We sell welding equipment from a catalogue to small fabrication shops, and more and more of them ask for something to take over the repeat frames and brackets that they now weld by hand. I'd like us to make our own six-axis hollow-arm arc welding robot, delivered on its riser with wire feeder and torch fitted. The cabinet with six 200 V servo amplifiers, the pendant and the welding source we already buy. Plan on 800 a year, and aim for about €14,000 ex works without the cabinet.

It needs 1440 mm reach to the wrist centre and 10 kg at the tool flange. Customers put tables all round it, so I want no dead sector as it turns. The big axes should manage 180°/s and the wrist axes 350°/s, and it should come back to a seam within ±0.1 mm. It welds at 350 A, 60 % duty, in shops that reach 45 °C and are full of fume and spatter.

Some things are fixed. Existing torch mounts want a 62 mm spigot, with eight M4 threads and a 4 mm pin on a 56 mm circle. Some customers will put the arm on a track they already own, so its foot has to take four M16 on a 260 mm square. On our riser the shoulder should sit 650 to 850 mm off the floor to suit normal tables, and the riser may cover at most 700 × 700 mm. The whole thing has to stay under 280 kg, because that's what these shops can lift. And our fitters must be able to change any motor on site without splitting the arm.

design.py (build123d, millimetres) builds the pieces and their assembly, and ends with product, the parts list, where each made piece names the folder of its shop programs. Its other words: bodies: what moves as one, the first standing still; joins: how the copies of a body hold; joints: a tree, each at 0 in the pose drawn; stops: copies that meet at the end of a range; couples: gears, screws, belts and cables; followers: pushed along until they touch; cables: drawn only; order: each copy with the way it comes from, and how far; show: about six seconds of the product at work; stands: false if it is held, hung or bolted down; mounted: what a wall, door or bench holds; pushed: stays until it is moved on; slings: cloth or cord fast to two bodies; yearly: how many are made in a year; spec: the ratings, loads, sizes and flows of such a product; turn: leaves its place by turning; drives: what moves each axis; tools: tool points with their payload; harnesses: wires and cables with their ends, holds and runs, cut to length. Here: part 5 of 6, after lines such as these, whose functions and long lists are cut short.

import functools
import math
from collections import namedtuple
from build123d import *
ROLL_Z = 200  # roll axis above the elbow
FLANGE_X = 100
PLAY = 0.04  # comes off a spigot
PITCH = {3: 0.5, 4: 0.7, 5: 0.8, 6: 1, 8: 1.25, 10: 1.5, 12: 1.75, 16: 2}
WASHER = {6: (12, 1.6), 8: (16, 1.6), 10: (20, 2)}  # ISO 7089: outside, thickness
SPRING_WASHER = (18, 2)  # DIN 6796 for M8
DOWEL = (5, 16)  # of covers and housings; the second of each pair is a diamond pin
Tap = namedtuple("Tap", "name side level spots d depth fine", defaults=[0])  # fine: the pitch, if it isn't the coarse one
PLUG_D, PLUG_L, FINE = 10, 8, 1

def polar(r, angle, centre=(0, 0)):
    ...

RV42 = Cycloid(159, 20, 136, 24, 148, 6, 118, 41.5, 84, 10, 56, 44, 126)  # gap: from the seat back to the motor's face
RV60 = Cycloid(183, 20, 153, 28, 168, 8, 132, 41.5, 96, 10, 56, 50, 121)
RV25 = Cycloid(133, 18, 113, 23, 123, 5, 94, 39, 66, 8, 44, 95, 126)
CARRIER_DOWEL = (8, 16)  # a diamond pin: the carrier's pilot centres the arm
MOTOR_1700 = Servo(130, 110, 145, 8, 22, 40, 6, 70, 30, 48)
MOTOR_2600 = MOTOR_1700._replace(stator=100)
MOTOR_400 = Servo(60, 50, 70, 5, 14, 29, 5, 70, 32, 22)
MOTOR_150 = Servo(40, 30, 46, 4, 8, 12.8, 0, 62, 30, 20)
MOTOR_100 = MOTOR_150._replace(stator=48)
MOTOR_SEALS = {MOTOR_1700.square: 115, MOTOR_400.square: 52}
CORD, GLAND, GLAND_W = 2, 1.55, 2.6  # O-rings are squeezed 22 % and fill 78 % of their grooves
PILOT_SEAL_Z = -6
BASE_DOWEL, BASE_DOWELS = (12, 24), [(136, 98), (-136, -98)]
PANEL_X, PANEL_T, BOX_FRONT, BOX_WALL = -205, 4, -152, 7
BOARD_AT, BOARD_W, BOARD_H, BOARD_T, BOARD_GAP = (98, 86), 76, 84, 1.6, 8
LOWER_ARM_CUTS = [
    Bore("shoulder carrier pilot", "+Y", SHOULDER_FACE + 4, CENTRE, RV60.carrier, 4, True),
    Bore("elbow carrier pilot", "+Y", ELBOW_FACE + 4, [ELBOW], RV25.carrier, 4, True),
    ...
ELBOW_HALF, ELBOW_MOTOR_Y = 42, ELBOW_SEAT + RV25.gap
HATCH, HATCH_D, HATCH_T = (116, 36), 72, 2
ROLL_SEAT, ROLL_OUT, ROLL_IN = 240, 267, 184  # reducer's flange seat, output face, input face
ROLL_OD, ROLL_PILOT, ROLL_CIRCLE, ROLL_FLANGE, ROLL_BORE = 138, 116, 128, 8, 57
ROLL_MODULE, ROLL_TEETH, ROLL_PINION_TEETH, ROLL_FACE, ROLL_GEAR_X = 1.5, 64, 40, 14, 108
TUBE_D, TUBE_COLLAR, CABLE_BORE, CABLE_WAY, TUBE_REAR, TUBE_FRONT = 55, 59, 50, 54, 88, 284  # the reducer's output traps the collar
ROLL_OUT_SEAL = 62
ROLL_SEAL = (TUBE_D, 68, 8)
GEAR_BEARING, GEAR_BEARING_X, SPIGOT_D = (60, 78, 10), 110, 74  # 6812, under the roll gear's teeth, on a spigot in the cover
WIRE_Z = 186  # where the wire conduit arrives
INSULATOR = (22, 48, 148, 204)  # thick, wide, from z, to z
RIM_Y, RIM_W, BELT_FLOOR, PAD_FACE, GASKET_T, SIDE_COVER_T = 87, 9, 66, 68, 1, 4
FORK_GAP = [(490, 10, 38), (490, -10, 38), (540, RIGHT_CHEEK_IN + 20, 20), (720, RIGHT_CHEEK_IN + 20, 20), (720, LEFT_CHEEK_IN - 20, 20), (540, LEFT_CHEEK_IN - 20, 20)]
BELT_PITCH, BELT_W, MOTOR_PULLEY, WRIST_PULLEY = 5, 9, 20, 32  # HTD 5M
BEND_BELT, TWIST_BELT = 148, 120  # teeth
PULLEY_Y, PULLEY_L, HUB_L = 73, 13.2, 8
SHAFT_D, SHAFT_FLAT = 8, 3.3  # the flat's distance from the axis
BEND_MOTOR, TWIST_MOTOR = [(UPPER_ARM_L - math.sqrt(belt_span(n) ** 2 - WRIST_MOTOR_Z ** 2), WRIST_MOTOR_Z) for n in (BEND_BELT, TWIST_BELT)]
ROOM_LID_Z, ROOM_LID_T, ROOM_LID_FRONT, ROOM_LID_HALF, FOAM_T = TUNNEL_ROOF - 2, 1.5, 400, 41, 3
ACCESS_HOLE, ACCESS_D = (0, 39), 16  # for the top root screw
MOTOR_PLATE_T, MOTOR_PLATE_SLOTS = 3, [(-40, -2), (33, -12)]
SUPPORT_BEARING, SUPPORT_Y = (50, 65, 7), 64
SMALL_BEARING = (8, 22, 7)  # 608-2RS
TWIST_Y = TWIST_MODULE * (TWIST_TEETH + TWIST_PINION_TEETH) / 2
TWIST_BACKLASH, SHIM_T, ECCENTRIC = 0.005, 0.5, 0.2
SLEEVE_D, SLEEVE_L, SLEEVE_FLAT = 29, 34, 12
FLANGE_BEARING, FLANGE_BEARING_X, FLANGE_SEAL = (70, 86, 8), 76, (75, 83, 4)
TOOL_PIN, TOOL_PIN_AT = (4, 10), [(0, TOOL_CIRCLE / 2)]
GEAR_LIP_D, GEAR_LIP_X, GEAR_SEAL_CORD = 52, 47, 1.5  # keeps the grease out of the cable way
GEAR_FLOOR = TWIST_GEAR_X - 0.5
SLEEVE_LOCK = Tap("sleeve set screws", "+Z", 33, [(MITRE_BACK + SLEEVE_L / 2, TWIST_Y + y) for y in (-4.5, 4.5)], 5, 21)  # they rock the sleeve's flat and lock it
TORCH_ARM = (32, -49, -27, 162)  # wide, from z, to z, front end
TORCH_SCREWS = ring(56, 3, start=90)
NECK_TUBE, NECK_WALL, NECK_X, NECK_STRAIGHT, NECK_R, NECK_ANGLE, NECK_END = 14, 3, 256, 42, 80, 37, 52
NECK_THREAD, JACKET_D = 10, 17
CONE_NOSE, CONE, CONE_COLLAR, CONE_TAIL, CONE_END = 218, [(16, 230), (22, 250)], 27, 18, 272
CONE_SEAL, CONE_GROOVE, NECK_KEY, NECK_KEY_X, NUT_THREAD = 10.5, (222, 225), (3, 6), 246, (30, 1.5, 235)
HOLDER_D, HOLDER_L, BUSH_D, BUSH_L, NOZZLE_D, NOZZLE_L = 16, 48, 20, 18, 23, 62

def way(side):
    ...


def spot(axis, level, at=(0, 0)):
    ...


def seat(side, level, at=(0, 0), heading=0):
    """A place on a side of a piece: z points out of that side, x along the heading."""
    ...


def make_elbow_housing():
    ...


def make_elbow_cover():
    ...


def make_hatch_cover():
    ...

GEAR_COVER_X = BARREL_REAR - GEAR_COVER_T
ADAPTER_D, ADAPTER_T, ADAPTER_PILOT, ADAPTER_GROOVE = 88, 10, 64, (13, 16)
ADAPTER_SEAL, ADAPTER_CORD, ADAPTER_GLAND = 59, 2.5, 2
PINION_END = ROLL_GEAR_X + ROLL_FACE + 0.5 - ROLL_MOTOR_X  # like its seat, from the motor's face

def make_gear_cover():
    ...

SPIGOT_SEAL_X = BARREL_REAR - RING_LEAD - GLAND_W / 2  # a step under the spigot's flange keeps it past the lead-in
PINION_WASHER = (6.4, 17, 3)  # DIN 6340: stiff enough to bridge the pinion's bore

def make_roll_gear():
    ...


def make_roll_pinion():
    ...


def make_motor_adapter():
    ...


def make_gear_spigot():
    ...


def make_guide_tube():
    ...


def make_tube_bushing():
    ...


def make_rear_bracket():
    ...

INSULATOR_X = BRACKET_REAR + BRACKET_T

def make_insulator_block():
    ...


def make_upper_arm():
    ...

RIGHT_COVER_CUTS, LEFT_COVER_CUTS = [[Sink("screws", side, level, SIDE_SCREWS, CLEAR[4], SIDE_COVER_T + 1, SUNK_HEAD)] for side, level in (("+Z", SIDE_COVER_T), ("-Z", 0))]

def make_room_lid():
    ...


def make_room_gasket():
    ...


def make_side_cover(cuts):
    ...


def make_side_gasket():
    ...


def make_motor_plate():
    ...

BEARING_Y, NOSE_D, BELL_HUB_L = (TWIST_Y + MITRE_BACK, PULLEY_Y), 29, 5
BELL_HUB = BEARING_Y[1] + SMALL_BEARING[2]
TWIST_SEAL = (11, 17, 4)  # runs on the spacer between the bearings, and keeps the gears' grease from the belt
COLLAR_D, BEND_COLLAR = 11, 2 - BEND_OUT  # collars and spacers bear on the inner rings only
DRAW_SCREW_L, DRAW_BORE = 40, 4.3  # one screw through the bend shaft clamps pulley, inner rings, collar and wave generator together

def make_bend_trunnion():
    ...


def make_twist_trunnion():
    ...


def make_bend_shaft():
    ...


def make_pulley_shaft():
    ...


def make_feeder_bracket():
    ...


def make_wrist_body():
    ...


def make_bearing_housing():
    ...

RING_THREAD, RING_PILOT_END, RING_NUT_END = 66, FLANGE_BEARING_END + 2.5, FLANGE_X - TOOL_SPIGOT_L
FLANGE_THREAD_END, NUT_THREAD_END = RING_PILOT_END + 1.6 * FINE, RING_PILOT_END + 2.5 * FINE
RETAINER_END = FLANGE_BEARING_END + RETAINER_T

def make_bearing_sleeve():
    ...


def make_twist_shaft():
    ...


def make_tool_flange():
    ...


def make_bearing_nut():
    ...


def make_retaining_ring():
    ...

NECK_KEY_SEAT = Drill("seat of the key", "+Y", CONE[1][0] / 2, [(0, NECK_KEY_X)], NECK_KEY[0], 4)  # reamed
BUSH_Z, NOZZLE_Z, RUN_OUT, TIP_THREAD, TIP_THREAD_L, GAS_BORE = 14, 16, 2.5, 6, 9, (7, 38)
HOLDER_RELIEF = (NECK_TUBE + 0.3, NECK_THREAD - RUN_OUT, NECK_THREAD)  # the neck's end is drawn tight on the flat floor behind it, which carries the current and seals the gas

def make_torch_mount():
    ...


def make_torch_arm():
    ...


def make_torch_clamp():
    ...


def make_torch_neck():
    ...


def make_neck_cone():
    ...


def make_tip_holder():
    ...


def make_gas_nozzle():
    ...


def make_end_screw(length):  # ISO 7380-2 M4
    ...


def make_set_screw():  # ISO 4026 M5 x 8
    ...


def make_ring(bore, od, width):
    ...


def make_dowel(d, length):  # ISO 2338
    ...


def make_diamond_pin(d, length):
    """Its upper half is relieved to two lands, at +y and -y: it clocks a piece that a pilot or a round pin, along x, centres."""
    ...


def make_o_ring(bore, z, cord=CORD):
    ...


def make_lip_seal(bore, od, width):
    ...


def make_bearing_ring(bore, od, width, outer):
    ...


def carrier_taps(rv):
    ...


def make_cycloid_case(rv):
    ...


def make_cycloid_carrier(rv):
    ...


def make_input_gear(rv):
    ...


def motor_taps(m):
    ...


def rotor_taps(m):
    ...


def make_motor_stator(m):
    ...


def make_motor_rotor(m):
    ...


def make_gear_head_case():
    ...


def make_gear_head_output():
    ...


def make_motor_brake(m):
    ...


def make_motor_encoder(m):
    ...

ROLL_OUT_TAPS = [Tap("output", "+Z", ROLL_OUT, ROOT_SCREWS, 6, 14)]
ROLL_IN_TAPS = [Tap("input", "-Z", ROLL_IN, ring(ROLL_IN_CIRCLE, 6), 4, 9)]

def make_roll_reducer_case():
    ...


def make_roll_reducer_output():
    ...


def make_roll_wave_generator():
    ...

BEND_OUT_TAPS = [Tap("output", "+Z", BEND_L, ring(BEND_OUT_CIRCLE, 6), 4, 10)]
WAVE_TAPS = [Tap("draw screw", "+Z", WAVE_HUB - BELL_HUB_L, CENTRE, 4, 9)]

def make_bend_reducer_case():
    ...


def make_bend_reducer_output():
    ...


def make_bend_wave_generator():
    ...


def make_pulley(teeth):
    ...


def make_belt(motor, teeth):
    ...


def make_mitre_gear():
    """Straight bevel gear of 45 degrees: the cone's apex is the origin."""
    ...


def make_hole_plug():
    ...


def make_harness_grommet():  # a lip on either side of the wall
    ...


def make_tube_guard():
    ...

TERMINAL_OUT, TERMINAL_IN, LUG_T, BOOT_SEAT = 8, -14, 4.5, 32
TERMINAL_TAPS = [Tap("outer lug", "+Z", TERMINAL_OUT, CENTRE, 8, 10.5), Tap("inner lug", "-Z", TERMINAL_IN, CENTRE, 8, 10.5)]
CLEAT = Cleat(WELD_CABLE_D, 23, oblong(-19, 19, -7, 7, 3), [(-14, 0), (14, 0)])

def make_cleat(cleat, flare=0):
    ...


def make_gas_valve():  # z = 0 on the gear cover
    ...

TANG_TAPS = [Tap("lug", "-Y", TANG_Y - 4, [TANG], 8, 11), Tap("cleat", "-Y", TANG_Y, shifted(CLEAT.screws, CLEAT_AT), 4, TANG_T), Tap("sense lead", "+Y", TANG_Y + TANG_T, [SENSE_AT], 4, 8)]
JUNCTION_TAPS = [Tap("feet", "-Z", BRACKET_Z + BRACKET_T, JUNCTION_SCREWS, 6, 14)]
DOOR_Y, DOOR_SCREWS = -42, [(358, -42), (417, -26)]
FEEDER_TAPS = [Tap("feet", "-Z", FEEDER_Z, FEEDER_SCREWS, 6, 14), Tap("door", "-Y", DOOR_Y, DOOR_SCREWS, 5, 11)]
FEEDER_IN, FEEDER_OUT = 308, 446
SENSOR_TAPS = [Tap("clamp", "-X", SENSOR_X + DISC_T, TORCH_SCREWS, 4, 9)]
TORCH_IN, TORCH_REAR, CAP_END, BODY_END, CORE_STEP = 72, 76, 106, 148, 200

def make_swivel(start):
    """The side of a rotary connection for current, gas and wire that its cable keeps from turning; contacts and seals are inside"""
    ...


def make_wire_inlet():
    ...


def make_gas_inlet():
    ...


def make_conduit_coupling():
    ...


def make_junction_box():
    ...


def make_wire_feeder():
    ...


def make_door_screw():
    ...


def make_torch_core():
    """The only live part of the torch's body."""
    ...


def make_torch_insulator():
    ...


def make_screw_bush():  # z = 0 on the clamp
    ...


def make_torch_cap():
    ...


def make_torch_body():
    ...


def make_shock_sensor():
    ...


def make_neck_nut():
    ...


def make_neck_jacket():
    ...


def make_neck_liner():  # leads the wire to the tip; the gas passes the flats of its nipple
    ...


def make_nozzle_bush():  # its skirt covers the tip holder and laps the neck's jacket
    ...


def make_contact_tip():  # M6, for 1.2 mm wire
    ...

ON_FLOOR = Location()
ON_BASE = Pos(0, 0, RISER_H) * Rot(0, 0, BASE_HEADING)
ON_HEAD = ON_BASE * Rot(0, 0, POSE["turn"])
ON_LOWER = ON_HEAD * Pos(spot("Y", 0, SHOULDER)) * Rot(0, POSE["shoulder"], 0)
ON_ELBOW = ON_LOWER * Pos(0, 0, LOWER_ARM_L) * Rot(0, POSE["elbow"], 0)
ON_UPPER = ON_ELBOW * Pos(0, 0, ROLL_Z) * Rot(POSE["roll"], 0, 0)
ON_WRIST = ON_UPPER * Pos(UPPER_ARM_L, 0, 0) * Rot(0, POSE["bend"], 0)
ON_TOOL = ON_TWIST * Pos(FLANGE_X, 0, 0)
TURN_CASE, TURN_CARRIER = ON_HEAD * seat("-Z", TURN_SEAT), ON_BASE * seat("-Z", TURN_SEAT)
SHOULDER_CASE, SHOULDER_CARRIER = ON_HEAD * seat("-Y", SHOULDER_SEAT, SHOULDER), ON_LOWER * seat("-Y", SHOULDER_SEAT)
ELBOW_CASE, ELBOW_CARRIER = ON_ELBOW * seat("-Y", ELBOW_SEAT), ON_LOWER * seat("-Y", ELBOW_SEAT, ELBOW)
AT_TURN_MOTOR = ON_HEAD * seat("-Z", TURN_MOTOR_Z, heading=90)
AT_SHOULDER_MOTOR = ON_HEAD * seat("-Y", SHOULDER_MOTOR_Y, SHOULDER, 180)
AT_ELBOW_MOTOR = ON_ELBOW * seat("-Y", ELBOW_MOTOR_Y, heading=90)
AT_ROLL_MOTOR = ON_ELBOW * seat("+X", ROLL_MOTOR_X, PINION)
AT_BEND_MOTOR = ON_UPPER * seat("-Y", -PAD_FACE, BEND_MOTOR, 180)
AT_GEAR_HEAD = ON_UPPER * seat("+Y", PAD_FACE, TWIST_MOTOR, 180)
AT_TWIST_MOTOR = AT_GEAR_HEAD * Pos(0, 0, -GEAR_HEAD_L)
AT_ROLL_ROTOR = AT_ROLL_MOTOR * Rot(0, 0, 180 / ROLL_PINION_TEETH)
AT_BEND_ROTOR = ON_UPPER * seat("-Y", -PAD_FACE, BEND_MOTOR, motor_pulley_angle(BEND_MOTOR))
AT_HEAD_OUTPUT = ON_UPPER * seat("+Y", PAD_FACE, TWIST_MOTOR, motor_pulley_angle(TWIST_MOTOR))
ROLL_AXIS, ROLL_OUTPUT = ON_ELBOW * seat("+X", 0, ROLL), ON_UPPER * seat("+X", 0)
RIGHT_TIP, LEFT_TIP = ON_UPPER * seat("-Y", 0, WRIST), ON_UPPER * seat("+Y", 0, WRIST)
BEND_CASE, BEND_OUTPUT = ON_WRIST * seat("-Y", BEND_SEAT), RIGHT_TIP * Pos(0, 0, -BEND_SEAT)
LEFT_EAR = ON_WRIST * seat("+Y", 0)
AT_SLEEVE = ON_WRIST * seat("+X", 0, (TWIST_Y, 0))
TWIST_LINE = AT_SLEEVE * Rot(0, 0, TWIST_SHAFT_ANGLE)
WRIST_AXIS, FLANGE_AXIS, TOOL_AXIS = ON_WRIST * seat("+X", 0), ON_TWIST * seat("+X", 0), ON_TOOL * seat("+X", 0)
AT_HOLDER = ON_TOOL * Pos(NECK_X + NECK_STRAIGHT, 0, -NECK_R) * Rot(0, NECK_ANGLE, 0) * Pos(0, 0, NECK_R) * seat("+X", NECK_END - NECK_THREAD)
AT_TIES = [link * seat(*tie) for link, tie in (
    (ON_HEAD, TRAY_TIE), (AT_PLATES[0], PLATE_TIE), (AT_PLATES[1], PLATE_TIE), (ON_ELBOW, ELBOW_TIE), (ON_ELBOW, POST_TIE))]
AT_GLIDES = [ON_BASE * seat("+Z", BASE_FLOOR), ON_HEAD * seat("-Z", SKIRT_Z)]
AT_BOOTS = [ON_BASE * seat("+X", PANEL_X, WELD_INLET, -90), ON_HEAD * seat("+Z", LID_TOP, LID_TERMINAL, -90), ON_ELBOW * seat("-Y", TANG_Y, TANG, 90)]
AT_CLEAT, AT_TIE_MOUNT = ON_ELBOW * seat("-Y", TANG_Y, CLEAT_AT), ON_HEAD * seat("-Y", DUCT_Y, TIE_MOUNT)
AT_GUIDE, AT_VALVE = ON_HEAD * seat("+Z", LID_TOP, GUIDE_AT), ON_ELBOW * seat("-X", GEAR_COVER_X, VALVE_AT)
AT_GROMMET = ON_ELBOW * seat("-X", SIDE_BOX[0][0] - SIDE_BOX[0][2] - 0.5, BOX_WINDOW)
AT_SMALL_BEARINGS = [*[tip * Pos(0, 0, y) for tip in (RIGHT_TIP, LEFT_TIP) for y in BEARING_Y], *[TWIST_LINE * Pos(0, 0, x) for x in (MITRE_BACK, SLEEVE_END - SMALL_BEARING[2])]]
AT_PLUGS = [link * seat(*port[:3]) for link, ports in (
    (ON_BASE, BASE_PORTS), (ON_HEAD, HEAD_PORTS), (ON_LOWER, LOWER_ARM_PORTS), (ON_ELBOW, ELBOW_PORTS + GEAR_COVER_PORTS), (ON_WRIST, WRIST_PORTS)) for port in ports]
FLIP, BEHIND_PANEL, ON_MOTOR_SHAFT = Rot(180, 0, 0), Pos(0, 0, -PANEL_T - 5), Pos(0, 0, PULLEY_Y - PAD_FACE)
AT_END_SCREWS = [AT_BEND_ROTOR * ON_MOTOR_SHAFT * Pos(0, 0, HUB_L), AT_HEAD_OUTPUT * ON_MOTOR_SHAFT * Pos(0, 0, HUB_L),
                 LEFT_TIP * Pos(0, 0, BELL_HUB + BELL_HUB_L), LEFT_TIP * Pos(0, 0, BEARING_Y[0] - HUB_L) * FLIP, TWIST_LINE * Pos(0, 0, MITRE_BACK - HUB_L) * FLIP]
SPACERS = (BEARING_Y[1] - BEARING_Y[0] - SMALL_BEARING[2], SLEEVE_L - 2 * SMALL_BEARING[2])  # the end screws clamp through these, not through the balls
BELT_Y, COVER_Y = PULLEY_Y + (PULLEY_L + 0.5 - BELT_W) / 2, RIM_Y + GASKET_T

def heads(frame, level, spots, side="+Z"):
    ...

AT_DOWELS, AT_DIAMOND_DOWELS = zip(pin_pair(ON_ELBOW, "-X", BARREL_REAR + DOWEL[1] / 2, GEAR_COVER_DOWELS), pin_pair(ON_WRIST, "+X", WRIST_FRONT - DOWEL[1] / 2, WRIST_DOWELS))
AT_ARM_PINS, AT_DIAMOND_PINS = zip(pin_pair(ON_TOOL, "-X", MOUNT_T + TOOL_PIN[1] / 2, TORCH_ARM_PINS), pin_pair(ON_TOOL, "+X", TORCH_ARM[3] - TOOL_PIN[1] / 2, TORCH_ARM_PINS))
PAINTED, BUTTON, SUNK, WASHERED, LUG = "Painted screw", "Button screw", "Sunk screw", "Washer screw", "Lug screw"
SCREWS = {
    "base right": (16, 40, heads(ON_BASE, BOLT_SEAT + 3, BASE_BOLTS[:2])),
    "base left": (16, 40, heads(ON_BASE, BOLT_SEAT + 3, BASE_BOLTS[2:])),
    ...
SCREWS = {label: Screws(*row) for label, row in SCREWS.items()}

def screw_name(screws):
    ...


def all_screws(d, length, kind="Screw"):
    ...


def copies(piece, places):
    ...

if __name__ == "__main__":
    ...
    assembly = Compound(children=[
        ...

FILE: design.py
        ON_ELBOW * make_elbow_housing(),  # Elbow housing-1
        ELBOW_CASE * make_cycloid_case(RV25),  # Elbow reducer case-1
        ELBOW_CARRIER * make_cycloid_carrier(RV25),  # Elbow reducer carrier-1
        AT_ELBOW_MOTOR * make_input_gear(RV25),  # Elbow reducer input-1
        ELBOW_CARRIER * make_o_ring(RV25.seal, RV25.face - GLAND / 2),  # Elbow carrier seal-1
        ELBOW_CASE * make_o_ring(RV25.pilot - 2 * CORD, PILOT_SEAL_Z),  # Elbow case seal-1
        AT_GROMMET * make_harness_grommet(),  # Harness grommet-1
        ON_ELBOW * make_elbow_cover(),  # Elbow cover-1
        ON_ELBOW * seat("-Y", ELBOW_MOTOR_Y + HATCH_T, HATCH) * make_hatch_cover(),  # Hatch cover-1
        ROLL_AXIS * make_roll_reducer_case(),  # Roll reducer case-1
        ROLL_OUTPUT * make_roll_reducer_output(),  # Roll reducer output-1
        ROLL_AXIS * make_roll_wave_generator(),  # Roll wave generator-1
        ROLL_AXIS * make_o_ring(ROLL_PILOT - 2 * CORD, ROLL_SEAT + PILOT_SEAL_Z),  # Roll case seal-1
        ROLL_OUTPUT * make_o_ring(ROLL_OUT_SEAL, ROLL_OUT - GLAND / 2),  # Roll output seal-1
        AT_ROLL_MOTOR * make_o_ring(MOTOR_SEALS[MOTOR_400.square], -GLAND / 2),  # Roll motor seal-1
        ROLL_AXIS * Pos(0, 0, ROLL_GEAR_X) * make_roll_gear(),  # Roll gear-1
        ON_ELBOW * make_gear_cover(),  # Gear cover-1
        ROLL_AXIS * make_gear_spigot(),  # Gear spigot-1
        ROLL_AXIS * make_o_ring(SPIGOT_D, SPIGOT_SEAL_X),  # Spigot seal-1
        ROLL_AXIS * Pos(0, 0, GEAR_BEARING_X) * make_bearing_ring(*GEAR_BEARING, True),  # Gear bearing outer-1
        ROLL_AXIS * Pos(0, 0, GEAR_BEARING_X) * make_bearing_ring(*GEAR_BEARING, False),  # Gear bearing inner-1
        *copies(make_dowel(*DOWEL), AT_DOWELS),  # Dowel
        *copies(make_diamond_pin(*DOWEL), AT_DIAMOND_DOWELS),  # Diamond dowel
        ROLL_AXIS * Pos(0, 0, GEAR_COVER_X + 0.5) * make_lip_seal(*ROLL_SEAL),  # Roll seal-1
        AT_ROLL_MOTOR * make_motor_stator(MOTOR_400),  # Roll motor stator-1
        AT_ROLL_ROTOR * make_motor_rotor(MOTOR_400),  # Roll motor rotor-1
        AT_ROLL_MOTOR * make_motor_brake(MOTOR_400),  # Roll motor brake-1
        AT_ROLL_MOTOR * make_motor_encoder(MOTOR_400),  # Roll motor encoder-1
        AT_ROLL_MOTOR * make_motor_adapter(),  # Motor adapter-1
        AT_ROLL_MOTOR * make_o_ring(ADAPTER_SEAL, sum(ADAPTER_GROOVE) / 2, ADAPTER_CORD),  # Adapter seal-1
        AT_ROLL_ROTOR * make_roll_pinion(),  # Roll pinion-1
        AT_ROLL_ROTOR * Pos(0, 0, PINION_END) * make_ring(*PINION_WASHER),  # Pinion washer-1
        AT_VALVE * make_gas_valve(),  # Gas valve-1
        ON_ELBOW * make_rear_bracket(),  # Rear bracket-1
        ON_ELBOW * make_insulator_block(),  # Insulator block-1
        ON_ELBOW * make_wire_inlet(),  # Wire inlet-1
        ON_ELBOW * make_gas_inlet(),  # Gas inlet-1
        AT_CLEAT * make_cleat(CLEAT),  # Cable cleat-1
        ON_ELBOW * make_conduit_coupling(),  # Conduit coupling-1
        ON_ELBOW * make_junction_box(),  # Junction box-1
        *copies(make_set_screw(), [ON_ELBOW * Pos(INSULATOR_X + INSULATOR[0] / 2, 0, WIRE_Z + 18 - PLAY / 2), *heads(ON_WRIST, SLEEVE_FLAT + 8, SLEEVE_LOCK.spots)]),  # Set screw
        ON_UPPER * make_upper_arm(),  # Upper arm-1
        ON_UPPER * seat("+X", FORK_GAP[0][0] - FORK_GAP[0][2], ACCESS_HOLE) * make_hole_plug(),  # Hole plug-1
        ROLL_OUTPUT * make_tube_bushing(),  # Tube bushing-1
        ROLL_OUTPUT * Pos(0, 0, TUBE_REAR) * make_guide_tube(),  # Guide tube-1
        ROLL_OUTPUT * Pos(0, 0, TUBE_REAR) * make_tube_guard(),  # Tube guard-1
        AT_BEND_MOTOR * make_motor_stator(MOTOR_150),  # Bend motor stator-1
        AT_BEND_ROTOR * make_motor_rotor(MOTOR_150),  # Bend motor rotor-1
        AT_BEND_MOTOR * make_motor_brake(MOTOR_150),  # Bend motor brake-1
        AT_BEND_MOTOR * make_motor_encoder(MOTOR_150),  # Bend motor encoder-1
        AT_TWIST_MOTOR * make_motor_stator(MOTOR_100),  # Twist motor stator-1
        AT_TWIST_MOTOR * make_motor_rotor(MOTOR_100),  # Twist motor rotor-1
        AT_TWIST_MOTOR * make_motor_brake(MOTOR_100),  # Twist motor brake-1
        AT_TWIST_MOTOR * make_motor_encoder(MOTOR_100),  # Twist motor encoder-1
        AT_GEAR_HEAD * make_gear_head_case(),  # Twist reducer case-1
        AT_HEAD_OUTPUT * make_gear_head_output(),  # Twist reducer output-1
        *copies(make_motor_plate(), [ON_UPPER * seat("-Y", y, at) for y, at in ((-PAD_FACE, BEND_MOTOR), (PAD_FACE + MOTOR_PLATE_T, TWIST_MOTOR))]),  # Motor plate
        *copies(make_pulley(MOTOR_PULLEY), [AT_BEND_ROTOR * ON_MOTOR_SHAFT, AT_HEAD_OUTPUT * ON_MOTOR_SHAFT]),  # Motor pulley
        *copies(make_pulley(WRIST_PULLEY), [tip * Pos(0, 0, PULLEY_Y) for tip in (RIGHT_TIP, LEFT_TIP)]),  # Wrist pulley
        ON_UPPER * seat("-Y", -BELT_Y) * make_belt(BEND_MOTOR, BEND_BELT),  # Bend belt-1
        ON_UPPER * seat("-Y", BELT_Y + BELT_W) * make_belt(TWIST_MOTOR, TWIST_BELT),  # Twist belt-1
        *copies(make_end_screw(8), AT_END_SCREWS),  # End screw
        RIGHT_TIP * Pos(0, 0, BELL_HUB + BELL_HUB_L) * make_end_screw(DRAW_SCREW_L),  # Draw screw-1
        RIGHT_TIP * make_bend_shaft(),  # Bend shaft-1
        LEFT_TIP * make_pulley_shaft(),  # Pulley shaft-1
        *copies(make_ring(SHAFT_D + 0.1, COLLAR_D, SPACERS[0]), [AT_SMALL_BEARINGS[k] * Pos(0, 0, SMALL_BEARING[2]) for k in (0, 2)]),  # Short spacer
        AT_SMALL_BEARINGS[4] * Pos(0, 0, SMALL_BEARING[2]) * make_ring(SHAFT_D + 0.1, COLLAR_D, SPACERS[1]),  # Long spacer-1
        *copies(make_bearing_ring(*SMALL_BEARING, True), AT_SMALL_BEARINGS),  # Small bearing outer
        *copies(make_bearing_ring(*SMALL_BEARING, False), AT_SMALL_BEARINGS),  # Small bearing inner
        RIGHT_TIP * make_bend_trunnion(),  # Bend trunnion-1
        LEFT_EAR * make_twist_trunnion(),  # Twist trunnion-1
        LEFT_EAR * Pos(0, 0, BEARING_Y[1] - 1) * FLIP * make_lip_seal(*TWIST_SEAL),  # Twist seal-1
        LEFT_TIP * Pos(0, 0, SUPPORT_Y) * make_bearing_ring(*SUPPORT_BEARING, True),  # Support bearing outer-1
        LEFT_TIP * Pos(0, 0, SUPPORT_Y) * make_bearing_ring(*SUPPORT_BEARING, False),  # Support bearing inner-1
        *copies(make_side_gasket(), [ON_UPPER * seat("-Y", y) for y in (-RIM_Y, COVER_Y)]),  # Side gasket
        ON_UPPER * seat("-Y", -COVER_Y) * make_side_cover(RIGHT_COVER_CUTS),  # Side cover-1
        ON_UPPER * seat("-Y", COVER_Y + SIDE_COVER_T) * make_side_cover(LEFT_COVER_CUTS),  # Left side cover-1
        ON_UPPER * Pos(0, 0, ROOM_LID_Z) * make_room_gasket(),  # Room gasket-1
        ON_UPPER * Pos(0, 0, ROOM_LID_Z - ROOM_LID_T) * make_room_lid(),  # Room lid-1
        ON_UPPER * make_feeder_bracket(),  # Feeder bracket-1
        ON_UPPER * make_wire_feeder(),  # Wire feeder-1
        ON_ELBOW * Pos(0, 0, ROLL_Z) * make_swivel(FEEDER_IN),  # Feeder swivel-1
        *copies(make_door_screw(), heads(ON_UPPER, DOOR_Y, DOOR_SCREWS, "-Y")),  # Door screw
        ON_WRIST * make_wrist_body(),  # Wrist body-1
        BEND_CASE * make_bend_reducer_case(),  # Bend reducer case-1
        BEND_OUTPUT * make_bend_reducer_output(),  # Bend reducer output-1
        BEND_OUTPUT * make_bend_wave_generator(),  # Bend wave generator-1
        *copies(make_mitre_gear(), [LEFT_TIP * Pos(0, 0, TWIST_Y), TWIST_LINE]),  # Mitre gear
        *copies(make_ring(SHAFT_D + 0.1, 12, SHIM_T), [AT_SMALL_BEARINGS[k] * Pos(0, 0, -SHIM_T) for k in (2, 4)]),  # Mitre shim
        AT_SLEEVE * make_bearing_sleeve(),  # Bearing sleeve-1
        TWIST_LINE * make_twist_shaft(),  # Twist shaft-1
        ON_WRIST * make_bearing_housing(),  # Bearing housing-1
        WRIST_AXIS * Pos(0, 0, FLANGE_BEARING_X) * make_bearing_ring(*FLANGE_BEARING, True),  # Flange bearing outer-1
        WRIST_AXIS * Pos(0, 0, FLANGE_BEARING_X) * make_bearing_ring(*FLANGE_BEARING, False),  # Flange bearing inner-1
        WRIST_AXIS * make_retaining_ring(),  # Retaining ring-1
        WRIST_AXIS * Pos(0, 0, RETAINER_END - 0.5) * FLIP * make_lip_seal(*FLANGE_SEAL),  # Flange seal-1
        WRIST_AXIS * make_o_ring(GEAR_LIP_D, GEAR_FLOOR - 1, GEAR_SEAL_CORD),  # Twist gear seal-1
        FLANGE_AXIS * make_tool_flange(),  # Tool flange-1
        FLANGE_AXIS * make_bearing_nut(),  # Bearing nut-1
        ON_TOOL * make_torch_mount(),  # Torch mount-1
        *copies(make_dowel(*TOOL_PIN), [*heads(TOOL_AXIS, -TOOL_PIN[1] / 2, TOOL_PIN_AT), *AT_ARM_PINS]),  # Tool pin
        *copies(make_diamond_pin(*TOOL_PIN), AT_DIAMOND_PINS),  # Diamond pin
        ON_TOOL * make_torch_arm(),  # Torch arm-1
        ON_TOOL * make_torch_clamp(),  # Torch clamp-1
        *copies(make_screw_bush(), heads(TOOL_AXIS, TORCH_ARM[3], TORCH_SCREWS, "-Z")),  # Screw bush
        ON_WRIST * Pos(FLANGE_X, 0, 0) * make_swivel(TORCH_IN),  # Torch swivel-1
        ON_TOOL * make_torch_core(),  # Torch core-1
        ON_TOOL * make_torch_insulator(),  # Torch insulator-1
        ON_TOOL * make_torch_cap(),  # Torch cap-1
        ON_TOOL * make_torch_body(),  # Torch body-1
        ON_TOOL * make_shock_sensor(),  # Shock sensor-1
        ON_TOOL * Pos(NECK_X, 0, 0) * make_torch_neck(),  # Torch neck-1
        ON_TOOL * Pos(NECK_X, 0, 0) * make_neck_liner(),  # Neck liner-1
        ON_TOOL * Pos(NECK_X, 0, 0) * make_neck_jacket(),  # Neck jacket-1
        TOOL_AXIS * make_neck_cone(),  # Neck cone-1
        TOOL_AXIS * seat("+Y", NECK_KEY_SEAT.level - NECK_KEY_SEAT.depth, (0, NECK_KEY_X)) * make_dowel(*NECK_KEY),  # Neck key-1
        TOOL_AXIS * make_o_ring(CONE_SEAL, sum(CONE_GROOVE) / 2),  # Neck seal-1
        ON_TOOL * make_neck_nut(),  # Neck nut-1
        AT_HOLDER * make_tip_holder(),  # Tip holder-1
        AT_HOLDER * make_contact_tip(),  # Contact tip-1
        AT_HOLDER * make_nozzle_bush(),  # Nozzle bush-1
        AT_HOLDER * make_gas_nozzle(),  # Gas nozzle-1
        *all_screws(3, 6),  # Screw M3x6
        *all_screws(3, 12),  # Screw M3x12
        *all_screws(3, 14),  # Screw M3x14
        *all_screws(4, 8),  # Screw M4x8
        *all_screws(4, 10),  # Screw M4x10
        *all_screws(4, 12),  # Screw M4x12
        *all_screws(4, 16),  # Screw M4x16
        *all_screws(4, 20),  # Screw M4x20
        *all_screws(4, 30),  # Screw M4x30
        *all_screws(4, 40),  # Screw M4x40
        *all_screws(5, 8),  # Screw M5x8
        *all_screws(5, 12),  # Screw M5x12
        *all_screws(5, 14),  # Screw M5x14
        *all_screws(5, 18),  # Screw M5x18

        *all_screws(5, 20),  # Screw M5x20
        *all_screws(5, 30),  # Screw M5x30
        *all_screws(6, 8),  # Screw M6x8
        *all_screws(6, 12),  # Screw M6x12
        *all_screws(6, 16),  # Screw M6x16
        *all_screws(6, 20),  # Screw M6x20
        *all_screws(6, 25),  # Screw M6x25
        *all_screws(6, 30),  # Screw M6x30
        *all_screws(8, 25),  # Screw M8x25
        *all_screws(8, 30),  # Screw M8x30
        *all_screws(10, 35),  # Screw M10x35
        *all_screws(10, 40),  # Screw M10x40
        *all_screws(12, 55),  # Screw M12x55
        *all_screws(16, 40),  # Screw M16x40
        *all_screws(4, 10, BUTTON),  # Button screw M4x10
        *all_screws(4, 12, BUTTON),  # Button screw M4x12
        *all_screws(8, 16, LUG),  # Lug screw M8x16
        *all_screws(4, 10, PAINTED),  # Painted screw M4x10
        *all_screws(5, 12, PAINTED),  # Painted screw M5x12
        *all_screws(5, 16, PAINTED),  # Painted screw M5x16
        *all_screws(6, 60, PAINTED),  # Painted screw M6x60
        *all_screws(4, 12, SUNK),  # Sunk screw M4x12
        *all_screws(6, 35, WASHERED),  # Washer screw M6x35
        *all_screws(8, 30, WASHERED),  # Washer screw M8x30
        *all_screws(10, 30, WASHERED),  # Washer screw M10x30
    ])


# ================================================================ product
BLUE = "#0a74c9 paint"


def point(frame, *at):
    return [round(c, 3) for c in (frame * Pos(*at)).position]


def toward(frame, *along):
    return [round(c, 6) for c in (frame * Pos(*(along or (0, 0, 1)))).position - frame.position]


def thread(d, start, end, male=False, pitch=None):
    return {"male": male, "d": d, "pitch": pitch or PITCH[d], "from": list(start), "to": list(end)}


def tapped(cuts):
    return [thread(c.d, spot(c.side, c.level, at), spot(c.side, c.level, at) - way(c.side) * c.depth) for c in cuts if isinstance(c, Tap) for at in c.spots]


def made(material, finish, *names):
    return {name: {"folder": name.lower().replace(" ", "_"), "material": material, "finish": finish} for name in names}


def bought(name, material, finish, grams, threads=None):
    return {"bought": name, "material": material, "finish": finish, "grams": grams, **({"threads": threads} if threads else {})}


SERVO = "AC servo motor 200 V {}, with shaft seal, 24 V spring brake and absolute encoder"


def servo(name, m, rating, grams):
    sold_as = SERVO.format(rating)
    return {f"{name} motor stator": bought(sold_as, "steel", "black paint", 0.55 * grams, tapped(motor_taps(m))),
            f"{name} motor rotor": bought(sold_as, "steel", "bright steel", 0.23 * grams, tapped(rotor_taps(m))),
            f"{name} motor brake": bought(sold_as, "steel", "black paint", 0.17 * grams),
            f"{name} motor encoder": bought(sold_as, "PBT-GF30", "black plastic", 0.05 * grams)}


def bearing(name, sold_as, grams):
    return {f"{name} bearing {part}": bought(sold_as, "bearing steel", "ground steel", share * grams) for part, share in (("outer", 0.6), ("inner", 0.4))}


def bought_screw(screws):
    d, length, _, kind = screws
    if kind in (WASHERED, LUG):
        grade, sold_as, t, finish = ("8.8", "spring washer DIN 6796", SPRING_WASHER[1], "zinc steel") if kind == LUG else ("12.9", "hardened washer", WASHER[d][1], BLUE)
        return bought(f"socket cap screw M{d}x{length}, class {grade}, with captive {sold_as}", "steel", finish, round(0.006 * d * d * (length + 3 * d)), [thread(d, (0, 0, 0), (0, 0, t - length), True)])
    standard = {BUTTON: "ISO7380", SUNK: "ISO10642"}.get(kind, "ISO4762")
    return {"bought": f"{standard} M{d}x{length}", "finish": BLUE if kind in (PAINTED, SUNK) else "blackened steel"}


TURN_REDUCER = "cycloidal reducer size 42, 126 to 1, 412 N m, with main bearings, lip seal and input gear"
SHOULDER_REDUCER = "cycloidal reducer size 60, 121 to 1, 600 N m, with main bearings, lip seal and input gear"
ELBOW_REDUCER = "cycloidal reducer size 25, 126 to 1, 245 N m, with main bearings, lip seal and input gear"
ROLL_REDUCER = "strain wave reducer, large-bore unit 32, 50 to 1, 76 N m, bore 57, with crossed roller bearing"
BEND_REDUCER = "strain wave reducer, flat unit 20, 50 to 1, 25 N m, with crossed roller bearing, greased for life"
GEARED_MOTOR = "100 W, 0.32 N m, to 6000 rpm, flange 40, planetary head 9 to 1, 3 arcmin"
TORCH = "air-cooled robot welding torch body 350 A with insulated core, rotary connection and shock sensor"
FEEDER = "four-roll servo wire feeder 48 V 100 W with rotary inlet and gas bypass"
ADAPTER = "torch cable adapter with power tang and gas inlet"
PIECES = {
    **made("mild steel S235", BLUE, "Floor plate", "Riser wall", "Top plate", "Connector panel", "Tray lid", "Clamp plate", "Hatch cover", "Stop plate"),
    **made("mild steel S235", "zinc steel", "Motor plate"),
    **made("structural steel S355", "zinc steel", "Tie bracket", "Rear bracket"),
    **made("structural steel S355", "black paint", "Feeder bracket"),
    **made("cast iron", BLUE, "Base"),
    **made("ductile iron", BLUE, "Turning head"),
    **made("aluminium A356", BLUE, "Duct cover", "Lower arm", "Elbow housing", "Elbow cover", "Upper arm", "Wrist body"),  # the foundry treats them to T6, which has no step of its own
    **made("aluminium 6061-T6", BLUE, "Gear cover", "Bearing housing"),
    **made("aluminium 6061-T6", "aluminium", "Torch mount", "Torch arm", "Torch clamp"),
    **made("aluminium 5052-H32", BLUE, "Side cover", "Left side cover"),
    **made("rubber NBR", "black rubber", "Side gasket"),
    **made("alloy steel 42CrMo4", "bright steel", "Roll gear", "Roll pinion", "Bearing nut", "Twist shaft", "Bend shaft", "Pulley shaft", "Tool flange"),
    **made("steel C45", "bright steel", "Bend trunnion", "Twist trunnion", "Bearing sleeve", "Retaining ring", "Guide tube", "Gear spigot"),
    **made("steel C45", "zinc steel", "Stop dog"),
    **made("phenolic laminate", "#6b3524 plastic", "Insulator block"),
    **made("copper", "copper", "Torch neck"),
    **made("copper", "chrome", "Gas nozzle"),
    **made("brass C360", "brass", "Tip holder", "Neck cone"),
    **made("FR4", "green plastic", "Encoder board"),
    **made("aluminium 6061-T6", "aluminium", "Motor adapter"),
    **made("acetal (POM)", "black plastic", "Glide ring", "Tube bushing"),
    **made("mild steel S235", BLUE, "Room lid"),
    **made("foam", "black rubber", "Room gasket"),
    **servo("Main", MOTOR_1700, "1700 W, 5.4 N m at 3000 rpm, 0.54 N m/A, to 5000 rpm, flange 130", 6500),
    **servo("Shoulder", MOTOR_2600, "2600 W, 8.3 N m at 3000 rpm, 0.65 N m/A, to 4500 rpm, flange 130", 8500),
    **servo("Roll", MOTOR_400, "400 W, 1.27 N m, to 6000 rpm, flange 60", 1700),
    **servo("Bend", MOTOR_150, "150 W, 0.48 N m, to 6000 rpm, flange 40", 800),
    **servo("Twist", MOTOR_100, GEARED_MOTOR, 650),
    "Twist reducer case": bought(SERVO.format(GEARED_MOTOR), "steel", "black paint", 190, tapped(motor_taps(MOTOR_150))),
    "Twist reducer output": bought(SERVO.format(GEARED_MOTOR), "steel", "bright steel", 110, tapped(rotor_taps(MOTOR_150))),
    "Turn reducer case": bought(TURN_REDUCER, "alloy steel", "grey steel", 2500),
    "Turn reducer carrier": bought(TURN_REDUCER, "alloy steel", "bright steel", 3600, tapped(carrier_taps(RV42))),
    "Turn reducer input": bought(TURN_REDUCER, "alloy steel", "bright steel", 200),
    "Shoulder reducer case": bought(SHOULDER_REDUCER, "alloy steel", BLUE, 3700),
    "Shoulder reducer carrier": bought(SHOULDER_REDUCER, "alloy steel", "bright steel", 5000, tapped(carrier_taps(RV60))),
    "Shoulder reducer input": bought(SHOULDER_REDUCER, "alloy steel", "bright steel", 210),
    "Elbow reducer case": bought(ELBOW_REDUCER, "alloy steel", BLUE, 1600),
    "Elbow reducer carrier": bought(ELBOW_REDUCER, "alloy steel", "bright steel", 2200, tapped(carrier_taps(RV25))),
    "Elbow reducer input": bought(ELBOW_REDUCER, "alloy steel", "bright steel", 300),
    "Roll reducer case": bought(ROLL_REDUCER, "alloy steel", "grey steel", 1400),
    "Roll reducer output": bought(ROLL_REDUCER, "bearing steel", "bright steel", 900, tapped(ROLL_OUT_TAPS)),
    "Roll wave generator": bought(ROLL_REDUCER, "alloy steel", "bright steel", 600, tapped(ROLL_IN_TAPS)),
    "Bend reducer case": bought(BEND_REDUCER, "alloy steel", "grey steel", 290),
    "Bend reducer output": bought(BEND_REDUCER, "bearing steel", "bright steel", 180, tapped(BEND_OUT_TAPS)),
    "Bend wave generator": bought(BEND_REDUCER, "alloy steel", "bright steel", 70, tapped(WAVE_TAPS)),
    "Small bearing outer": {"bought": "BEARING 608"},
    "Small bearing inner": {"bought": "BEARING 608"},
    **bearing("Support", "thin section bearing 50 x 65 x 7, radial, 6.1 kN, clearance C3, sealed both sides (2RS), greased for life", 52),
    **bearing("Gear", "thin section bearing 60 x 78 x 10, radial, 11.4 kN", 105),
    **bearing("Flange", "slim crossed roller bearing 70 x 86 x 8, 9.8 kN", 100),
    # Gear cover, bearing housing, retaining ring and twist trunnion lie on liquid gasket, which is not drawn
    **{f"{name} seal": {"bought": f"ORING {bore}x{CORD}"} for name, bore in (
        ("Main carrier", RV42.seal), ("Elbow carrier", RV25.seal), ("Roll output", ROLL_OUT_SEAL),
        ("Motor", MOTOR_SEALS[MOTOR_1700.square]), ("Roll motor", MOTOR_SEALS[MOTOR_400.square]), ("Spigot", SPIGOT_D))},
    **{f"{name} case seal": {"bought": f"ORING {pilot - 2 * CORD}x{CORD}"} for name, pilot in (
        ("Turn", RV42.pilot), ("Shoulder", RV60.pilot), ("Elbow", RV25.pilot), ("Roll", ROLL_PILOT))},
    "Twist gear seal": {"bought": f"ORING {GEAR_LIP_D}x{GEAR_SEAL_CORD}"},
    "Adapter seal": {"bought": f"ORING {ADAPTER_SEAL}x{ADAPTER_CORD}"},
    "Neck seal": {"bought": f"ORING {CONE_SEAL}x{CORD}"},
    "Mitre shim": bought("shim ring 8 x 12 x 0.5, picked from a set in steps of 0.02", "steel", "bright steel", 0.25),
    "Grease plug": bought("taper screw plug DIN906 M10x1, steel, hexagon socket 5", "mild steel S235", BLUE, 3.9, [thread(PLUG_D, (0, 0, 0), (0, 0, -PLUG_L), True, FINE)]),
    **{f"{name} spacer": bought(f"inner ring spacer {SHAFT_D} x {COLLAR_D} x {long:g}", "steel", "ground steel", 0.34 * long) for name, long in zip(("Short", "Long"), SPACERS)},
    "Roll seal": bought("rotary shaft seal 55 x 68 x 8, nbr", "rubber", "black rubber", 22),
    "Flange seal": bought("rotary shaft seal 75 x 83 x 4, nbr", "rubber", "black rubber", 8),
    "Twist seal": bought("rotary shaft seal 11 x 17 x 4, nbr", "rubber", "black rubber", 1),
    "Motor pulley": bought("timing pulley HTD 5M, 20 teeth, 9 mm belt, bore 8 with flat", "steel C45", "blackened steel", 62),
    "Wrist pulley": bought("timing pulley HTD 5M, 32 teeth, 9 mm belt, recessed, bore 8 with two flats", "steel C45", "blackened steel", 135),
    "Bend belt": {**bought("timing belt HTD 5M, 9 wide, endless, 740 long", "rubber", "black rubber", 26), "flexible": True},
    "Twist belt": {**bought("timing belt HTD 5M, 9 wide, endless, 600 long", "rubber", "black rubber", 21), "flexible": True},
    "Mitre gear": bought("hardened and ground mitre gear, module 1.25, 20 teeth, bore 8 with two flats", "alloy steel", "blackened steel", 16),
    **{name: bought(f"flanged button screw ISO 7380-2 M4x{long}", "steel", "blackened steel", 0.8 + 0.09 * long, [thread(4, (0, 0, 0), (0, 0, -long), True)])
       for name, long in (("End screw", 8), ("Draw screw", DRAW_SCREW_L))},
    "Set screw": {"bought": "ISO4026 M5x8"},
    "Earth nut": {"bought": "ISO4032 M6"},
    **{name: {"bought": f"ISO2338 {d}x{length}"} for name, (d, length) in (("Dowel", DOWEL), ("Base dowel", BASE_DOWEL), ("Tool pin", TOOL_PIN), ("Neck key", NECK_KEY))},
    **{name: bought(f"diamond locating pin {d} x {length}, straight, hardened and ground", "steel", "ground steel", round(0.0053 * d * d * length, 1))
       for name, (d, length) in (("Carrier dowel", CARRIER_DOWEL), ("Diamond dowel", DOWEL), ("Diamond pin", TOOL_PIN))},
    "Base washer": {"bought": "ISO7089 M16"},
    "Pinion washer": bought("thick hardened washer DIN 6340 M6", "steel", "blackened steel", 4.6),
    "Floor anchor": bought("floor anchor bolt M16 with washer", "steel", "zinc steel", 110),
    "Stop pad": bought("stop pad 40 x 46 with spigot 30, steel with a urethane jacket 3 thick", "steel", "black rubber", 300),
    "Short stop pad": bought("stop pad 28 x 24 with spigot 22, steel with a urethane jacket", "steel", "black rubber", 85),
    "Stop buffer": bought("urethane buffer block 28 x 12 x 9, 95 Shore A", "rubber", "black rubber", 3.5),
    "Tie mount": bought("screw-on cable tie mount 18 x 18", "steel", "zinc steel", 7),
    "Tube guard": bought("push-in edge bushing for a 50 mm tube", "PA6", "black plastic", 3),
    "Terminal boot": bought("insulating boot for an M8 cable lug", "rubber", "black rubber", 14),
    "Cable cleat": bought("two-part cable cleat 19 mm", "PA6-GF30", "black plastic", 10),
    "Loop cleat": bought("two-part cable cleat 24 mm with flared mouths", "PA6-GF30", "black plastic", 18),
    "Glide tape": {**bought("self-adhesive polyamide glide tape 0.5 x 150", "PA6", "white plastic", 54), "flexible": True},
    "Core plug": bought("cup plug 40 mm", "TPE", "#0a74c9 plastic", 5),
    "Hole plug": bought("blanking plug 16 mm", "TPE", "black plastic", 2),
    "Harness grommet": bought("split cable grommet with two lips, for a 38 mm hole in a 12 mm wall", "rubber", "black rubber", 25),
    "Sleeve grommet": bought("split cable grommet with a neck and a groove, for a 36 mm hole", "rubber", "grey rubber", 37),
    **{f"{joint} sleeve": bought("wrap-round spatter sleeve, coated glass cloth, 45 mm", "fabric", "#b4b0aa fabric", 45) for joint in ("Shoulder", "Elbow")},
    "Panel socket": bought("heavy-duty modular panel socket, size 10B, with three crimp modules and two earth terminals", "aluminium", "grey paint", 160),
    "Weld terminal": bought("insulated feed-through terminal 400 A, M8, square neck", "brass", "black plastic", 70,
                            [*tapped(TERMINAL_TAPS), thread(20, (0, 0, 0), (0, 0, TERMINAL_IN), True, 1.5)]),
    "Terminal nut": bought("collar nut M20 x 1.5", "PA6", "black plastic", 3, [thread(20, (0, 0, 0), (0, 0, 5), pitch=1.5)]),
    "Gas coupling": bought("bulkhead push-in fitting for 6 mm hose", "brass", "nickel", 25, [thread(14, (0, 0, 0), (0, 0, -16), True, 1)]),
    "Coupling nut": bought("panel nut M14 x 1", "brass", "nickel", 7, [thread(14, (0, 0, 0), (0, 0, 5), pitch=1)]),
    "Battery": bought("encoder backup battery pack 3.6 V, primary cells, with leads", "ABS", "black plastic", 45),
    "Board spacer": bought("hexagon standoff M3 x 8, male and female", "brass", "nickel", 2,
                           [thread(3, (0, 0, 0), (0, 0, -PANEL_T), True), thread(3, (0, 0, BOARD_GAP), (0, 0, 2))]),
    "Cable guide": bought("cable clamp block for 19 mm cable", "PA6", "#1f4f7a plastic", 40),
    "Cable saddle": bought("cable saddle clamp 19 mm", "steel", "zinc steel", 25),
    "Gas valve": bought("shielding gas solenoid valve 2/2, 24 V 5 W", "brass", "light grey paint", 160),
    "Wire inlet": bought(ADAPTER, "brass", "chrome", 480, [*tapped(TANG_TAPS), thread(20, (INSULATOR_X + 2, 0, WIRE_Z), (-212, 0, WIRE_Z), True, 1.5)]),
    "Gas inlet": bought(ADAPTER, "brass", "brass", 100),
    "Conduit coupling": bought("wire conduit coupling", "PA6", "#2c2a2c plastic", 120, [thread(20, (INSULATOR_X, 0, WIRE_Z), (-214, 0, WIRE_Z), pitch=1.5)]),
    "Junction box": bought("arc voltage sensing box 24 V", "ABS", "black plastic", 350, tapped(JUNCTION_TAPS)),
    "Wire feeder": bought(FEEDER, "PA6-GF30", "black plastic", 2150, tapped(FEEDER_TAPS)),
    "Feeder swivel": bought(FEEDER, "brass", "brass", 50),
    "Door screw": bought("knurled thumb screw M5 x 10", "steel", "nickel", 5, [thread(5, (0, 0, 0), (0, 0, -10), True)]),
    "Screw bush": bought("insulating collar bush for M4, glass-filled", "PA6-GF30", "black plastic", 0.4),
    "Torch swivel": bought(TORCH, "brass", "brass", 50),
    "Torch core": bought(TORCH, "brass", "brass", 380, [thread(NUT_THREAD[0], (CONE[1][1], 0, 0), (NUT_THREAD[2], 0, 0), True, NUT_THREAD[1])]),
    "Torch insulator": bought(TORCH, "bakelite", "#9a6a3a plastic", 140),
    "Torch cap": bought(TORCH, "PA6", "black plastic", 50),
    "Torch body": bought(TORCH, "aluminium", "chrome", 90),
    "Shock sensor": bought(TORCH, "aluminium", "#2c2a2c paint", 240, tapped(SENSOR_TAPS)),
    "Neck nut": bought("insulated union nut M30 x 1.5 for a torch neck", "bakelite", "black plastic", 50, [thread(NUT_THREAD[0], (NUT_THREAD[2], 0, 0), (NECK_X - 2, 0, 0), pitch=NUT_THREAD[1])]),
    "Neck jacket": bought("glass-braided silicone insulating sleeve 14 x 17", "silicone", "black rubber", 12),
    "Nozzle bush": bought("nozzle insulator with skirt, M16 x 1 and M20 x 1, glass ceramic", "ceramic", "white plastic", 14),
    "Neck liner": {**bought("coiled steel neck liner 1.6 x 4 with nipple", "spring steel", "bright steel", 18), "flexible": True},
    "Contact tip": bought("contact tip M6, 1.2 mm", "copper", "copper", 12, [thread(6, (0, 0, HOLDER_L), (0, 0, HOLDER_L - 7), True)]),
    **{screw_name(screws): bought_screw(screws) for screws in SCREWS.values()},
}
NECK_TIP = [spot("Y", 0, polar(NECK_END - back, -NECK_ANGLE, polar(NECK_R, 90 - NECK_ANGLE, (NECK_STRAIGHT, -NECK_R)))) for back in (0, NECK_THREAD + 1)]
PIECES["Torch neck"]["threads"] = [thread(NECK_TUBE, *NECK_TIP, True, 1)]
for piece, threads in {"Tool flange": [(RING_THREAD, FLANGE_THREAD_END, RING_NUT_END, True)], "Bearing nut": [(RING_THREAD, NUT_THREAD_END, RING_NUT_END, False)],
                       "Tip holder": [(NECK_TUBE, 0, HOLDER_RELIEF[1], False), (HOLDER_D, BUSH_Z + RUN_OUT, BUSH_Z + BUSH_L, True)],
                       "Nozzle bush": [(HOLDER_D, BUSH_Z + RUN_OUT + 1, BUSH_Z + BUSH_L, False), (BUSH_D, NOZZLE_Z + RUN_OUT, BUSH_Z + BUSH_L, True)],
                       "Gas nozzle": [(BUSH_D, NOZZLE_Z + RUN_OUT + 1, BUSH_Z + BUSH_L + 2, False)]}.items():
    PIECES[piece]["threads"] = [thread(d, (0, 0, z0), (0, 0, z1), male, FINE) for d, z0, z1, male in threads]

# ---------------------------------------------------------------- order of assembly
BODIES = {"base": []}


def put(frame, side, travel, **bodies):
    """One step: the copies, listed by the body that they move with, come from that side of the frame."""
    names = []
    for body, listed in bodies.items():
        listed = [listed] if isinstance(listed, str) else listed
        BODIES.setdefault(body.replace("_", " "), []).extend(listed)
        names += listed
    return {"put": names, "from": toward(frame, *way(side)), "travel": travel}


def fit(group, frame, side, travel):
    return {"put": ["@" + group], "from": toward(frame, *way(side)), "travel": travel}


def wrapped(**bodies):
    return {"put": put(ON_FLOOR, "+Z", 0, **bodies)["put"], "in_place": "wound"}


def slid_on(guide, **bodies):
    return {"put": put(ON_FLOOR, "+Z", 0, **bodies)["put"], "along": guide}


def sideways(step, frame, *move):
    """The same step, brought in from the side first."""
    return {"put": step["put"], "path": [[c * step["travel"] for c in step["from"]], toward(frame, *move)]}


def group(name, *steps):
    return {"group": name, "steps": list(steps)}


def some(name, *numbers):
    return [f"{name}-{n}" for n in numbers]


def screw(label, body, travel=0):
    screws = SCREWS[label]
    before = sum(len(s.places) for s in list(SCREWS.values())[:list(SCREWS).index(label)] if screw_name(s) == screw_name(screws))
    return put(screws.places[0], "+Z", travel or screws.length + 2, **{body: some(screw_name(screws), *range(before + 1, before + len(screws.places) + 1))})


def motor_step(name, k, frame, link, rotor, travel=20):
    return put(frame, "-Z", travel, **{link: [f"{name} motor {part}-{k}" for part in ("stator", "brake", "encoder")], rotor: f"{name} motor rotor-{k}"})


def main_motor_steps(axis, name, k, gear, seal, frame, link):
    return [group(f"{axis} motor", motor_step(name, k, frame, link, f"{axis} rotor"), put(frame, "+Z", 50, **{link: f"Motor seal-{seal}"}),
                  put(frame, "+Z", 40, **{f"{axis} rotor": gear}), screw(f"{axis} input gear", f"{axis} rotor")),
            fit(f"{axis} motor", frame, "-Z", 130), screw(f"{axis} motor", link)]


def reducer_steps(axis, frame, case, carrier, seal):
    name = axis.title()
    return [group(f"{axis} reducer", put(frame, "+Z", 20, **{case: f"{name} reducer case-1", carrier: f"{name} reducer carrier-1"}),
                  put(frame, "-Z", 30, **{case: f"{name} case seal-1"})),
            fit(f"{axis} reducer", frame, "+Z", 45), screw(f"{axis} case", case), put(frame, "+Z", 10, **{carrier: seal})]


def plugs(link, *numbers):
    return [put(AT_PLUGS[k - 1], "+Z", 14, **{link: f"Grease plug-{k}"}) for k in numbers]


def boot(k, link):
    return put(AT_BOOTS[k - 1], "+Z", 30, **{link: f"Terminal boot-{k}"})


def tie_steps(k, link):
    return [put(AT_TIES[k - 1], "+Z", 30, **{link: f"Tie bracket-{k}"}), screw(f"tie {k}", link)]


def loop_steps(k, link):
    return [put(AT_GLIDES[k - 1], "+Z", 170, **{link: f"Glide ring-{k}"}), screw(f"glide {k}", link),
            *[step for n in (2 * k - 1, 2 * k) for step in (put(AT_GLIDES[k - 1], "+Z", 170, **{link: f"Loop cleat-{n}"}), screw(f"loop cleat {n}", link))]]


def bearing_steps(first, spacer, frame, outer, inner):
    near, far = [put(frame, side, 20, **{outer: f"Small bearing outer-{k}", inner: f"Small bearing inner-{k}"}) for k, side in ((first, "-Z"), (first + 1, "+Z"))]
    return [near, put(frame, "+Z", 30, **{inner: spacer}), far]


def wrist_motor_steps(axis, k, frame, shaft, **gear_head):
    motor = motor_step(axis.title(), 1, frame, "upper arm", f"{axis} rotor")
    motor["put"] += put(frame, "-Z", 0, **gear_head)["put"]
    return [group(f"{axis} motor", motor, put(frame, "+Z", 20, upper_arm=f"Motor plate-{k}"), screw(f"{axis} motor", "upper arm"),
                  put(frame, "+Z", 20, **{shaft: f"Motor pulley-{k}"}), put(frame, "+Z", 20, **{shaft: f"End screw-{k}"})),
            fit(f"{axis} motor", frame, "+Z", 150), screw(f"{axis} plate", "upper arm")]


def belt_steps(axis, k, end_screw, frame):
    # The endless belt goes on with the wrist's pulley and is tensioned in the motor plate's slots
    return [*[put(frame, "+Z", 20, **{f"{axis} input": copy}) for copy in (f"Wrist pulley-{k}", end_screw)], wrapped(upper_arm=f"{axis.title()} belt-1")]


ORDER = [
    put(ON_FLOOR, "+Z", 20, base="Floor plate-1"),
    *[put(ON_FLOOR, "+Z", 280, base=f"Riser wall-{k}") for k in (1, 2, 3, 4)],
    put(ON_FLOOR, "+Z", 20, base="Top plate-1"),
    put(ON_FLOOR, "+Z", 30, base=some("Floor anchor", 1, 2, 3, 4) + some("Base dowel", 1, 2)),
    group("head", put(ON_HEAD, "+Z", 20, head="Turning head-1"), *loop_steps(2, "head"), *tie_steps(1, "head"),
          *plugs("head", 4, 5), *reducer_steps("turn", TURN_CASE, "head", "base", "Main carrier seal-1")),
    group("foot", put(ON_BASE, "+Z", 20, base="Base-1"), put(AT_PLUGS[0], "+Z", 160, base="Grease plug-1"), *plugs("base", 2, 3),
          *loop_steps(1, "base"), wrapped(base="Glide tape-1"),
          put(ON_BASE, "+Z", 20, base=some("Stop buffer", 1, 2), stop_dog="Stop dog-1"), put(ON_BASE, "+Z", 30, base="Stop plate-1"), screw("stop plate", "base"),
          fit("head", ON_BASE, "+Z", 80), screw("turn carrier", "base")),
    fit("foot", ON_BASE, "+Z", 30),
    *[sideways(step, ON_BASE, 0, out, 0) for side, k, out in (("right", 1, -150), ("left", 3, 150))
      for step in (put(ON_BASE, "+Z", 10, base=some("Base washer", k, k + 1)), screw(f"base {side}", "base"))],
    *main_motor_steps("turn", "Main", 1, "Turn reducer input-1", 1, AT_TURN_MOTOR, "head"),
    *reducer_steps("shoulder", SHOULDER_CASE, "head", "lower arm", "Main carrier seal-2"),
    *main_motor_steps("shoulder", "Shoulder", 1, "Shoulder reducer input-1", 2, AT_SHOULDER_MOTOR, "head"),
    group("lower arm", put(ON_LOWER, "-Y", 20, lower_arm="Lower arm-1"), put(ON_LOWER, "+Y", 50, lower_arm=some("Carrier dowel", 1, 2))),
    fit("lower arm", ON_LOWER, "-Y", 60), screw("shoulder carrier", "lower arm"), *plugs("lower arm", 6, 7),
    put(ON_LOWER, "+Y", 20, lower_arm=some("Core plug", 1, 2) + ["Stop pad-1"] + some("Short stop pad", 1, 2)), screw("long pad", "lower arm"), screw("short pads", "lower arm"),
    group("roll reducer", put(ON_ELBOW, "+X", 20, elbow="Roll reducer case-1", upper_arm="Roll reducer output-1", roll_input="Roll wave generator-1"),
          put(ON_ELBOW, "-X", 60, elbow="Roll case seal-1"), put(ON_ELBOW, "+X", 10, upper_arm="Roll output seal-1"),
          put(ON_ELBOW, "-X", 20, roll_input="Roll gear-1"), screw("roll gear", "roll input"),
          put(ON_ELBOW, "-X", 20, roll_input="Gear bearing outer-1", elbow="Gear bearing inner-1")),
    group("spigot", put(ON_ELBOW, "-X", 20, elbow="Gear spigot-1"), put(ON_ELBOW, "-X", 20, elbow="Spigot seal-1")),
    group("gear cover", put(ON_ELBOW, "-X", 20, elbow="Gear cover-1"), fit("spigot", ON_ELBOW, "+X", 20), *plugs("elbow", 10)),
